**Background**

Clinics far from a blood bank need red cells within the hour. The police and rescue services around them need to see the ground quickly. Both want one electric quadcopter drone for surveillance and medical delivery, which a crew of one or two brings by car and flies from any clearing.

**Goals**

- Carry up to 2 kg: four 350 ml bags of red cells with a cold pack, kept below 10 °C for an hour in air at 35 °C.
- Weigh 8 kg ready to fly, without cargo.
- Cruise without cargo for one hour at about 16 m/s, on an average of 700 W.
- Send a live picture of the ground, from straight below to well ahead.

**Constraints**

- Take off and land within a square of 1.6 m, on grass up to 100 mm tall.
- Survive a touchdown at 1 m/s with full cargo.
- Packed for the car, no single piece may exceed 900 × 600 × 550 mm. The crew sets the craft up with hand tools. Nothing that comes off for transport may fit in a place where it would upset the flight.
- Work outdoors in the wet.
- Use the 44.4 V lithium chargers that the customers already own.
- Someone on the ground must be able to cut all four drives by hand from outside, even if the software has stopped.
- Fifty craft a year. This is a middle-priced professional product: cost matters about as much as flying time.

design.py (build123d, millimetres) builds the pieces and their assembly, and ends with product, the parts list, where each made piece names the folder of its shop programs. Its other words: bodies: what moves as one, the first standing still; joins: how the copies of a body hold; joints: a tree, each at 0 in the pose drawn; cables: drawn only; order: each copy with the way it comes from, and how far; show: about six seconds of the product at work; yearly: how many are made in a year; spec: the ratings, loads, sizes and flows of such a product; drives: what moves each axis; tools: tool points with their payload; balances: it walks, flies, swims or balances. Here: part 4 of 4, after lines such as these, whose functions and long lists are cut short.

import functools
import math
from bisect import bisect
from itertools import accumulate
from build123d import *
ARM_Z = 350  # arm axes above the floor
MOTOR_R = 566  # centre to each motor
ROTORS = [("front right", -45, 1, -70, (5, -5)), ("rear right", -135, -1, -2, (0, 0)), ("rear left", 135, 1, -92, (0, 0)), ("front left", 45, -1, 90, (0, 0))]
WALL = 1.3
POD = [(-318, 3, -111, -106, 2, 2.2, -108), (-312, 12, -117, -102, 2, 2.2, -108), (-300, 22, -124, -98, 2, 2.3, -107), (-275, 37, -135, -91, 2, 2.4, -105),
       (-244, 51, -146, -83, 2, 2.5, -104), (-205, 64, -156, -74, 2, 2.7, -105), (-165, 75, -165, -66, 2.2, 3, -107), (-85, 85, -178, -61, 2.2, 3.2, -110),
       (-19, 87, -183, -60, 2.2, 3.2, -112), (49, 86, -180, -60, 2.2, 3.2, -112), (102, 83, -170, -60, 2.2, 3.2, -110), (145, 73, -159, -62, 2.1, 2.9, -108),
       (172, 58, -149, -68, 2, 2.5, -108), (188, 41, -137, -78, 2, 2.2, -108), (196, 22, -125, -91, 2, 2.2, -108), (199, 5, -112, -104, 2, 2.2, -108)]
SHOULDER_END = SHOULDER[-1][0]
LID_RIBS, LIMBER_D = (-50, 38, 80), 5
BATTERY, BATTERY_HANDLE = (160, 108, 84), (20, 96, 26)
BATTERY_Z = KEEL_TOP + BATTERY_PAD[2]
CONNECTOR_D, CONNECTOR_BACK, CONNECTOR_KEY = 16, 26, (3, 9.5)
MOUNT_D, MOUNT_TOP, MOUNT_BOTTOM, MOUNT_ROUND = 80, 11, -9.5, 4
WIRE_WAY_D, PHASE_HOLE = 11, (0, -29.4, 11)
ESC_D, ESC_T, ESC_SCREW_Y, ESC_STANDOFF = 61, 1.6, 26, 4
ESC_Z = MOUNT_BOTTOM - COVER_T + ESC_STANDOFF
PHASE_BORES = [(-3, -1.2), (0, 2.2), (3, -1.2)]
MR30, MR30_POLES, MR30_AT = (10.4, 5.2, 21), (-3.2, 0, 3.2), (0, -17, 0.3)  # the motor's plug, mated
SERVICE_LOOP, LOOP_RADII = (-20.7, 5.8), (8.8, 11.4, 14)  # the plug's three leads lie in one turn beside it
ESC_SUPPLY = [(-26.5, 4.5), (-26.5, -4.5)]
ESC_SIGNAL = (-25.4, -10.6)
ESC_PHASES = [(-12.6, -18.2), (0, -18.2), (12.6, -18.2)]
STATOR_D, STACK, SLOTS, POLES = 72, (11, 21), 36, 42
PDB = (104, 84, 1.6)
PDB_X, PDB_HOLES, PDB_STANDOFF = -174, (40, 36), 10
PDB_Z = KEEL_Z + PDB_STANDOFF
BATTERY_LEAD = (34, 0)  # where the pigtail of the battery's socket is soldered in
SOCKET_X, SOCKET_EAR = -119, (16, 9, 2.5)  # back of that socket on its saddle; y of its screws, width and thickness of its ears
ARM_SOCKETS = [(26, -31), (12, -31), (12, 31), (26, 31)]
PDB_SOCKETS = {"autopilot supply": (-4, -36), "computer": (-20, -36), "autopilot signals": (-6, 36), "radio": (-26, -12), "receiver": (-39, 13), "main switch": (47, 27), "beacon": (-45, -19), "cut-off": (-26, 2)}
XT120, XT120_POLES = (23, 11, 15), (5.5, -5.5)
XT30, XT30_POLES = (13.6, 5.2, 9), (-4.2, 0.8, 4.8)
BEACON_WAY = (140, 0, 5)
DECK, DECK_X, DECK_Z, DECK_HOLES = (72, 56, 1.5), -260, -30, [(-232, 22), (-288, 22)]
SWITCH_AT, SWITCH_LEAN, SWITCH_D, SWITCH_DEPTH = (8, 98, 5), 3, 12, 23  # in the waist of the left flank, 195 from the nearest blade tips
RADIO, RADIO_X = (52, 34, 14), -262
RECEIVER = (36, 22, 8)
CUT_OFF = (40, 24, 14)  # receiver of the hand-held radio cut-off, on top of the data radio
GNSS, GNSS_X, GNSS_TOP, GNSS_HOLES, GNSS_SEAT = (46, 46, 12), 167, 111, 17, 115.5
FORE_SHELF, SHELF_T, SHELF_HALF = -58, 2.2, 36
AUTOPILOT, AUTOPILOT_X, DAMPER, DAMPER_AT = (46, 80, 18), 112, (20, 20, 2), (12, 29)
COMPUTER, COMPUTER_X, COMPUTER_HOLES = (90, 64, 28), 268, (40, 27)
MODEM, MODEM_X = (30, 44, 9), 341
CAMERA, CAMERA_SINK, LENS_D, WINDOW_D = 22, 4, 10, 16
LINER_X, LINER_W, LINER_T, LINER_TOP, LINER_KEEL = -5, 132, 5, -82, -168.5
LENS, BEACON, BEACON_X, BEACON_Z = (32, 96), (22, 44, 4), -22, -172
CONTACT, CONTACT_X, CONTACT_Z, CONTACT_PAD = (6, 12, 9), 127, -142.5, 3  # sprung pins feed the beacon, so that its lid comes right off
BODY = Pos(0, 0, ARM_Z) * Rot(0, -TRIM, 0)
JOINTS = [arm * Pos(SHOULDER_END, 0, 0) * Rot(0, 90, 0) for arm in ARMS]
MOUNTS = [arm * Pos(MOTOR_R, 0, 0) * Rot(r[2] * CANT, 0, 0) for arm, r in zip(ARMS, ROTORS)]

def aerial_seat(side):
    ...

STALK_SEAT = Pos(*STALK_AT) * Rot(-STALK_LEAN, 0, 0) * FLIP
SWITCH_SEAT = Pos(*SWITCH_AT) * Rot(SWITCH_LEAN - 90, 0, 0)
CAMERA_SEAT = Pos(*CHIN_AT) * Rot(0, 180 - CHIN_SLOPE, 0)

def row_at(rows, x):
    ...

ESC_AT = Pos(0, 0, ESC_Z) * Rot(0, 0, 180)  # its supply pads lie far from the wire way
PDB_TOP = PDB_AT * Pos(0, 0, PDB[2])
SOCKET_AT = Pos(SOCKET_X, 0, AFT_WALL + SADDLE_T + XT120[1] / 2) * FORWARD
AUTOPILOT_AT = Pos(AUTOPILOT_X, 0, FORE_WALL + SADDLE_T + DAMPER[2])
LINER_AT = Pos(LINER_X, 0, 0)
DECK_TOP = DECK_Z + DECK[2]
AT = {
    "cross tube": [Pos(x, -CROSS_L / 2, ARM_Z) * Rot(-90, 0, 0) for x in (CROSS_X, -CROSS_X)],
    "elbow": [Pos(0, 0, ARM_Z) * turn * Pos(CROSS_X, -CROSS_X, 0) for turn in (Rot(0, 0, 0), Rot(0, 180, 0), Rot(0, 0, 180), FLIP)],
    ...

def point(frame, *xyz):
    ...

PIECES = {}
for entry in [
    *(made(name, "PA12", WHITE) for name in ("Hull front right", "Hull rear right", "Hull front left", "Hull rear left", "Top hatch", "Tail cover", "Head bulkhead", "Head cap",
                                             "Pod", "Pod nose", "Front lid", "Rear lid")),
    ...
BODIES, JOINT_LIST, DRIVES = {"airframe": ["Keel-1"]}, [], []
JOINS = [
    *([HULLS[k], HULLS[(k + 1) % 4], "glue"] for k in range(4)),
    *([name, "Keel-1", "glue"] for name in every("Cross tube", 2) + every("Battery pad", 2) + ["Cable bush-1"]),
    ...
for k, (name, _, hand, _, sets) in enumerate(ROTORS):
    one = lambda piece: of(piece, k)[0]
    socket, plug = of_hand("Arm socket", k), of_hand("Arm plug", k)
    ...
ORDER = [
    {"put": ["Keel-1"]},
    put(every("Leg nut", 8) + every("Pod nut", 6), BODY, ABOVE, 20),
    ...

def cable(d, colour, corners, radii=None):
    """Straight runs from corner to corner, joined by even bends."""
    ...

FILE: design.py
def alongside(corners, start):
    """The corners of a core that begins at start and keeps its place in the loom."""
    ways = [(b - a).normalized() for a, b in zip(corners, corners[1:])]
    out = [start]
    for corner, u, v in zip(corners[1:], ways, [*ways[1:], ways[-1]]):
        out.append(out[-1] + u * ((corner - out[-1]).dot(u + v) / u.dot(u + v)))
    return out


def via(frame, *corners):
    return [(frame * Pos(*corner)).position for corner in corners]


def from_board(socket, rise):
    return via(BODY * PDB_TOP, (*PDB_SOCKETS[socket], 0), (*PDB_SOCKETS[socket], rise))


def phase_lead(mount, pole, radius, pad):
    """From the plug, once round beside it and under itself, to its pad: long enough to hold the cover 60 mm off."""
    (x, y), (_, back, level) = SERVICE_LOOP, MR30_AT
    over, under, last = level + 1.8, level - 1.8, LOOP_RADII[0] + LOOP_RADII[-1] - radius
    corners = [(pole, back + MR30[2], level), (pole, y + radius, over), (x - radius, y + radius, level + 0.7), (x - radius, y - radius, under), (x + radius, y - radius, under),
               (x + radius, y + (0.8 * last if pad[0] > x + radius else 4), under), (*pad, ESC_Z + ESC_T + 1.3)]
    return cable(2.5, "black", via(mount, *corners), [radius - 0.5] * 4 + [last - 0.5])


def arm_cables(k):
    side, front = math.copysign(1, ROTORS[k][1]), abs(ROTORS[k][1]) < 90
    plug, (x, y) = AT["arm power"][k] * Pos(0, 0, 1.6 * XT30[2]), ARM_SOCKETS[k]
    lane = [(PDB_X + x, y, -25), (PDB_X + x, side * 73, -34), (0, side * 73, -42)] if front else [(PDB_X + x, y, -14), (PDB_X + x, side * 71, -16), (-44, side * 71, -22)]
    port = [(56, -93, 0), (109, -111, 0)] if front else [(44, -92, 0), (111, -113, 0)]
    loom = [plug.position, *via(BODY, *lane), *via(Pos(0, 0, ARM_Z), *((x if front else -x, -side * y, z) for x, y, z in port)), *via(JOINTS[k], (0, 0, -10))]
    inboard = [cable(d, colour, alongside(loom, *via(plug, (0, y, 0)))) for (d, colour), y in zip(ARM_CORES, XT30_POLES)]
    plug_back, top = SHOULDER_END + CONNECTOR_BACK - MOTOR_R, ESC_Z + ESC_T
    ends = [tuple((ESC_AT * Pos(*pad)).position)[:2] for pad in (*ESC_SUPPLY, ESC_SIGNAL)]
    waves = [(x, way * SLACK) for x, way in zip(range(plug_back + 42, 0, 28), (1, -1, 1, -1))]
    run = [(plug_back, 1.5), (plug_back + 20, 1.5), *waves, (-80, 1.5), (-39, 1.5), (-18, 5.2), (9, 5.2)]
    outboard = [cable(d, colour, via(MOUNTS[k], *((x, y, z) for x, z in run), (*end, top + d / 2 + 0.1))) for (d, colour), y, end in zip(ARM_CORES, CORE_LANES, ends)]
    rises = [(PHASE_HOLE[0] + x, PHASE_HOLE[1] + y) for x, y in PHASE_BORES]
    pads = [tuple((ESC_AT * Pos(*pad)).position)[:2] for pad in reversed(ESC_PHASES)]
    _, back, level = MR30_AT
    phases = [cable(2.5, "black", via(MOUNTS[k], (pole, back, level), (*rise, level), (*rise, MOUNT_TOP + STACK[0] - 2.5))) for pole, rise in zip(MR30_POLES, rises)]
    return inboard + outboard + phases + [phase_lead(MOUNTS[k], *lead) for lead in zip(MR30_POLES, LOOP_RADII, pads)]


CABLE_BEND = 3.5  # diameters
SLACK = 9  # the wires lie in waves in the arm tube, which lets the mount's cover come down
ARM_CORES, CORE_LANES = [(3.4, "red"), (3.4, "black"), (2.4, "white")], (-3.1, 0.4, 3.4)
LANE_Y = 64  # the avionics' leads run between keel and skin, supplies on the right and signals on the left
AUTOPILOT_Z, AUTOPILOT_FRONT = AUTOPILOT_AT.position.Z + AUTOPILOT[2] / 2, AUTOPILOT_X + AUTOPILOT[0] / 2
SOCKET_Z, PLUG_X, LEAD_X = SOCKET_AT.position.Z, SOCKET_X + 1.6 * XT120[2], PDB_X + BATTERY_LEAD[0]
RADIO_FRONT, RADIO_Z = RADIO_X + RADIO[0] / 2, DECK_TOP + RADIO[2] / 2
CUT_OFF_Z = DECK_TOP + RADIO[2] + CUT_OFF[2] / 2
COMPUTER_Z, COMPUTER_FRONT = FORE_SHELF + 14, COMPUTER_X + COMPUTER[0] / 2
# Rails, all from the distribution board:
#   44.4 V  battery, XT120 plug, socket on a 10 AWG pigtail; 16 A in cruise, 29 A in a loaded hover, 56 A at the motors' rating, 120 A at their peak
#   44.4 V  each speed controller, XT30 2+2 plug, 14 AWG pair, through the arm's connector; 14 A, 30 A peak; throttle and telemetry share one wire, twisted with its own ground
#   12 V    converter, 1.5 A, with a fuse for each load: mission computer, which feeds its fan, camera and modem, on the board's only five-pole socket; beacon
#   5 V A   converter, 1 A: flight controller, which feeds the satellite receiver
#   5 V B   converter, 2 A: control receiver, second supply of the flight controller, and through a fuse the data radio
# The converters run down to 12 V, far below an empty pack, so that the flight controller is the last to stop.
# The main switch is the stop button: it shorts the gates of two transistors in the battery's return, which cut all four drives and every rail without any software.
# A broken switch lead leaves the power on, as it must in the air. The battery is plugged in and the hatch is closed with the switch off.
# The relay of the radio cut-off lies across the button's contacts. Its receiver has its own fuse, and hangs on the battery ahead of the transistors, so that it stays live when they open.
# Each motor hangs on its speed controller by three phase leads and an MR30 plug; its angle is read from the back EMF, and it brakes electrically.
# Throttles, the control receiver and the second supply share one lead to the flight controller.
CABLES = [
    *(lead for k in range(4) for lead in arm_cables(k)),
    *(cable(5, colour, via(BODY, (PLUG_X, y, SOCKET_Z), (-62, y, SOCKET_Z), (-62, 8 * y, SOCKET_Z), (-62, 8 * y, BATTERY_Z + BATTERY[2]))) for y, colour in zip(XT120_POLES, ("red", "black"))),
    *(cable(5, colour, via(BODY, (SOCKET_X, y, SOCKET_Z), (-162, y, SOCKET_Z), (-162, y, 0), (LEAD_X, y, -30), (LEAD_X, y, PDB_Z + PDB[2]))) for y, colour in zip(XT120_POLES, ("red", "black"))),
    *(cable(3, colour, from_board(socket, 17) + via(BODY, (-168, side * LANE_Y, -51), (66, side * LANE_Y, -54), (66, side * LANE_Y, AUTOPILOT_Z), (AUTOPILOT_X, side * LANE_Y, AUTOPILOT_Z),
                                                    (AUTOPILOT_X, side * AUTOPILOT[1] / 2, AUTOPILOT_Z)))
      for socket, side, colour in (("autopilot supply", -1, "red"), ("autopilot signals", 1, "grey"))),
    cable(3, "red", from_board("computer", 15) + via(BODY, (-185, -LANE_Y + 2, -54), (-140, -LANE_Y, -60), (170, -LANE_Y, -62), (190, -LANE_Y, -14), (225, -LANE_Y, -14),
                                                     (298, -LANE_Y, COMPUTER_Z), (298, -COMPUTER[1] / 2, COMPUTER_Z))),
    cable(3, "blue", via(BODY, (RADIO_FRONT, 12, RADIO_Z), (-220, 12, RADIO_Z), (-208, 36, RADIO_Z), (-190, 58, -52), (-150, LANE_Y, -62), (170, LANE_Y, -62), (190, LANE_Y, -14), (225, LANE_Y, -14),
                         (298, LANE_Y, COMPUTER_Z), (298, COMPUTER[1] / 2, COMPUTER_Z))),
    cable(2.4, "red", from_board("radio", RADIO_Z - PDB_Z - PDB[2]) + via(BODY, (RADIO_FRONT, -12, RADIO_Z))),
    cable(2.4, "grey", from_board("cut-off", CUT_OFF_Z - PDB_Z - PDB[2]) + via(BODY, (RADIO_X + CUT_OFF[0] / 2, PDB_SOCKETS["cut-off"][1], CUT_OFF_Z))),
    *(cable(1.4, colour, [corner + Vector(0, y, 0) for corner in from_board("receiver", 25) + via(BODY, (RADIO_X + RECEIVER[0] / 2, 7, DECK_Z - RECEIVER[2] / 2))])
      for y, colour in ((-1.6, "red"), (0, "black"), (1.6, "white"))),
    cable(2, "grey", from_board("main switch", 20) + via(BODY, (-108, 42, -36), (-108, 62, -36), (-40, 62, -8), (SWITCH_AT[0], 62, 3)) + via(BODY * SWITCH_SEAT, (0, 0, -SWITCH_DEPTH))),
    cable(1.8, "red", from_board("beacon", 22) + via(BODY, (-198, -63, -42), (-150, -69, -66), (BEACON_WAY[0], -69, -66), (*BEACON_WAY[:2], -58), (*BEACON_WAY[:2], -100),
                                                     (CONTACT_X, 0, -120), (CONTACT_X, 0, CONTACT_Z + 1.5 + CONTACT[2]))),
    cable(1.8, "red", via(BODY, (CONTACT_X, 0, CONTACT_Z - CONTACT_PAD), (CONTACT_X, 0, -160), *((x, 0, row_at(POD, x)[2] + WALL + LIMBER_D / 2 + 0.5) for x in LID_RIBS[:0:-1]),
                          (BEACON_X + LENS[0], 0, BEACON_Z - BEACON[2] / 2), (BEACON_X + BEACON[0] / 2, 0, BEACON_Z - BEACON[2] / 2))),
    cable(3, "black", via(BODY, (GNSS_X, 0, GNSS_TOP - GNSS[2]), (GNSS_X, 0, 75), (GNSS_X, -35, 52), (GNSS_X, -12, AUTOPILOT_Z), (AUTOPILOT_FRONT, -12, AUTOPILOT_Z))),
    cable(2.4, "grey", via(BODY, (AUTOPILOT_FRONT, 30, AUTOPILOT_Z), (160, 30, AUTOPILOT_Z), (185, 48, -8), (235, 48, -8), (280, 48, COMPUTER_Z), (280, COMPUTER[1] / 2, COMPUTER_Z))),
    cable(3, "black", via(BODY, (COMPUTER_FRONT, 0, FORE_SHELF + 5), (MODEM_X - MODEM[0] / 2, 0, FORE_SHELF + 5))),
    # long enough to be unplugged at the computer once the cap is drawn forward
    cable(3, "black", via(BODY, (COMPUTER_FRONT, 0, FORE_SHELF + 14), (330, 0, FORE_SHELF + 14), (330, 0, 10), (364, 0, 10)) + via(BODY * CAMERA_SEAT, (0, 0, -45), (0, 0, -CAMERA_SINK - CAMERA))),
    *(cable(1.8, "brown", via(BODY, (RADIO_X, side * RADIO[1] / 2, RADIO_Z), (RADIO_X, side * 36, RADIO_Z)) + via(BODY * aerial_seat(side), (0, 0, -22), (0, 0, -11))) for side in (-1, 1)),
    cable(1.2, "black", via(BODY, (RADIO_X, -RECEIVER[1] / 2, DECK_Z - 4), (RADIO_X, -32, DECK_Z - 6)) + via(BODY * STALK_SEAT, (0, 0, -20), (0, 0, -6))),
]

SPIN = lambda turns: {f"{name} rotor": 360 * turns * hand for name, _, hand, _, _ in ROTORS}
product = {
    "name": "Quadcopter drone for surveillance and medical delivery",
    "yearly": 50,
    "pieces": PIECES,
    "bodies": BODIES,
    "joins": JOINS,
    "joints": JOINT_LIST,
    "drives": DRIVES,
    # the pod is only splash-proof where the legs pass through it
    "tools": [{"on": "Liner floor-1", "at": point(BODY * LINER_AT, 0, 0, LINER_KEEL + LINER_T), "payload_kg": 2}],
    "balances": True,
    "cables": CABLES,
    "order": ORDER,
    "show": [{"move": SPIN(1), "seconds": 1.5}, {"light": True, "seconds": 0.5}, {"move": SPIN(13), "seconds": 4, "steady": True}],
    # with a nylon skin and 7075 legs it weighs 9.25 kg, and 11.25 kg with full cargo, which its 200 N of thrust lift 1.8 times over
    # so it cruises on 800 W empty and 980 W loaded: 43 and 35 minutes with a fifth in reserve; a hover with full cargo takes 1270 W at 3100 rpm
    "spec": {"grams": 8000, "volts": 44.4, "watts": 700, "run_hours": 1, "rpm": 2500, "use": "outdoor, wet"},
}
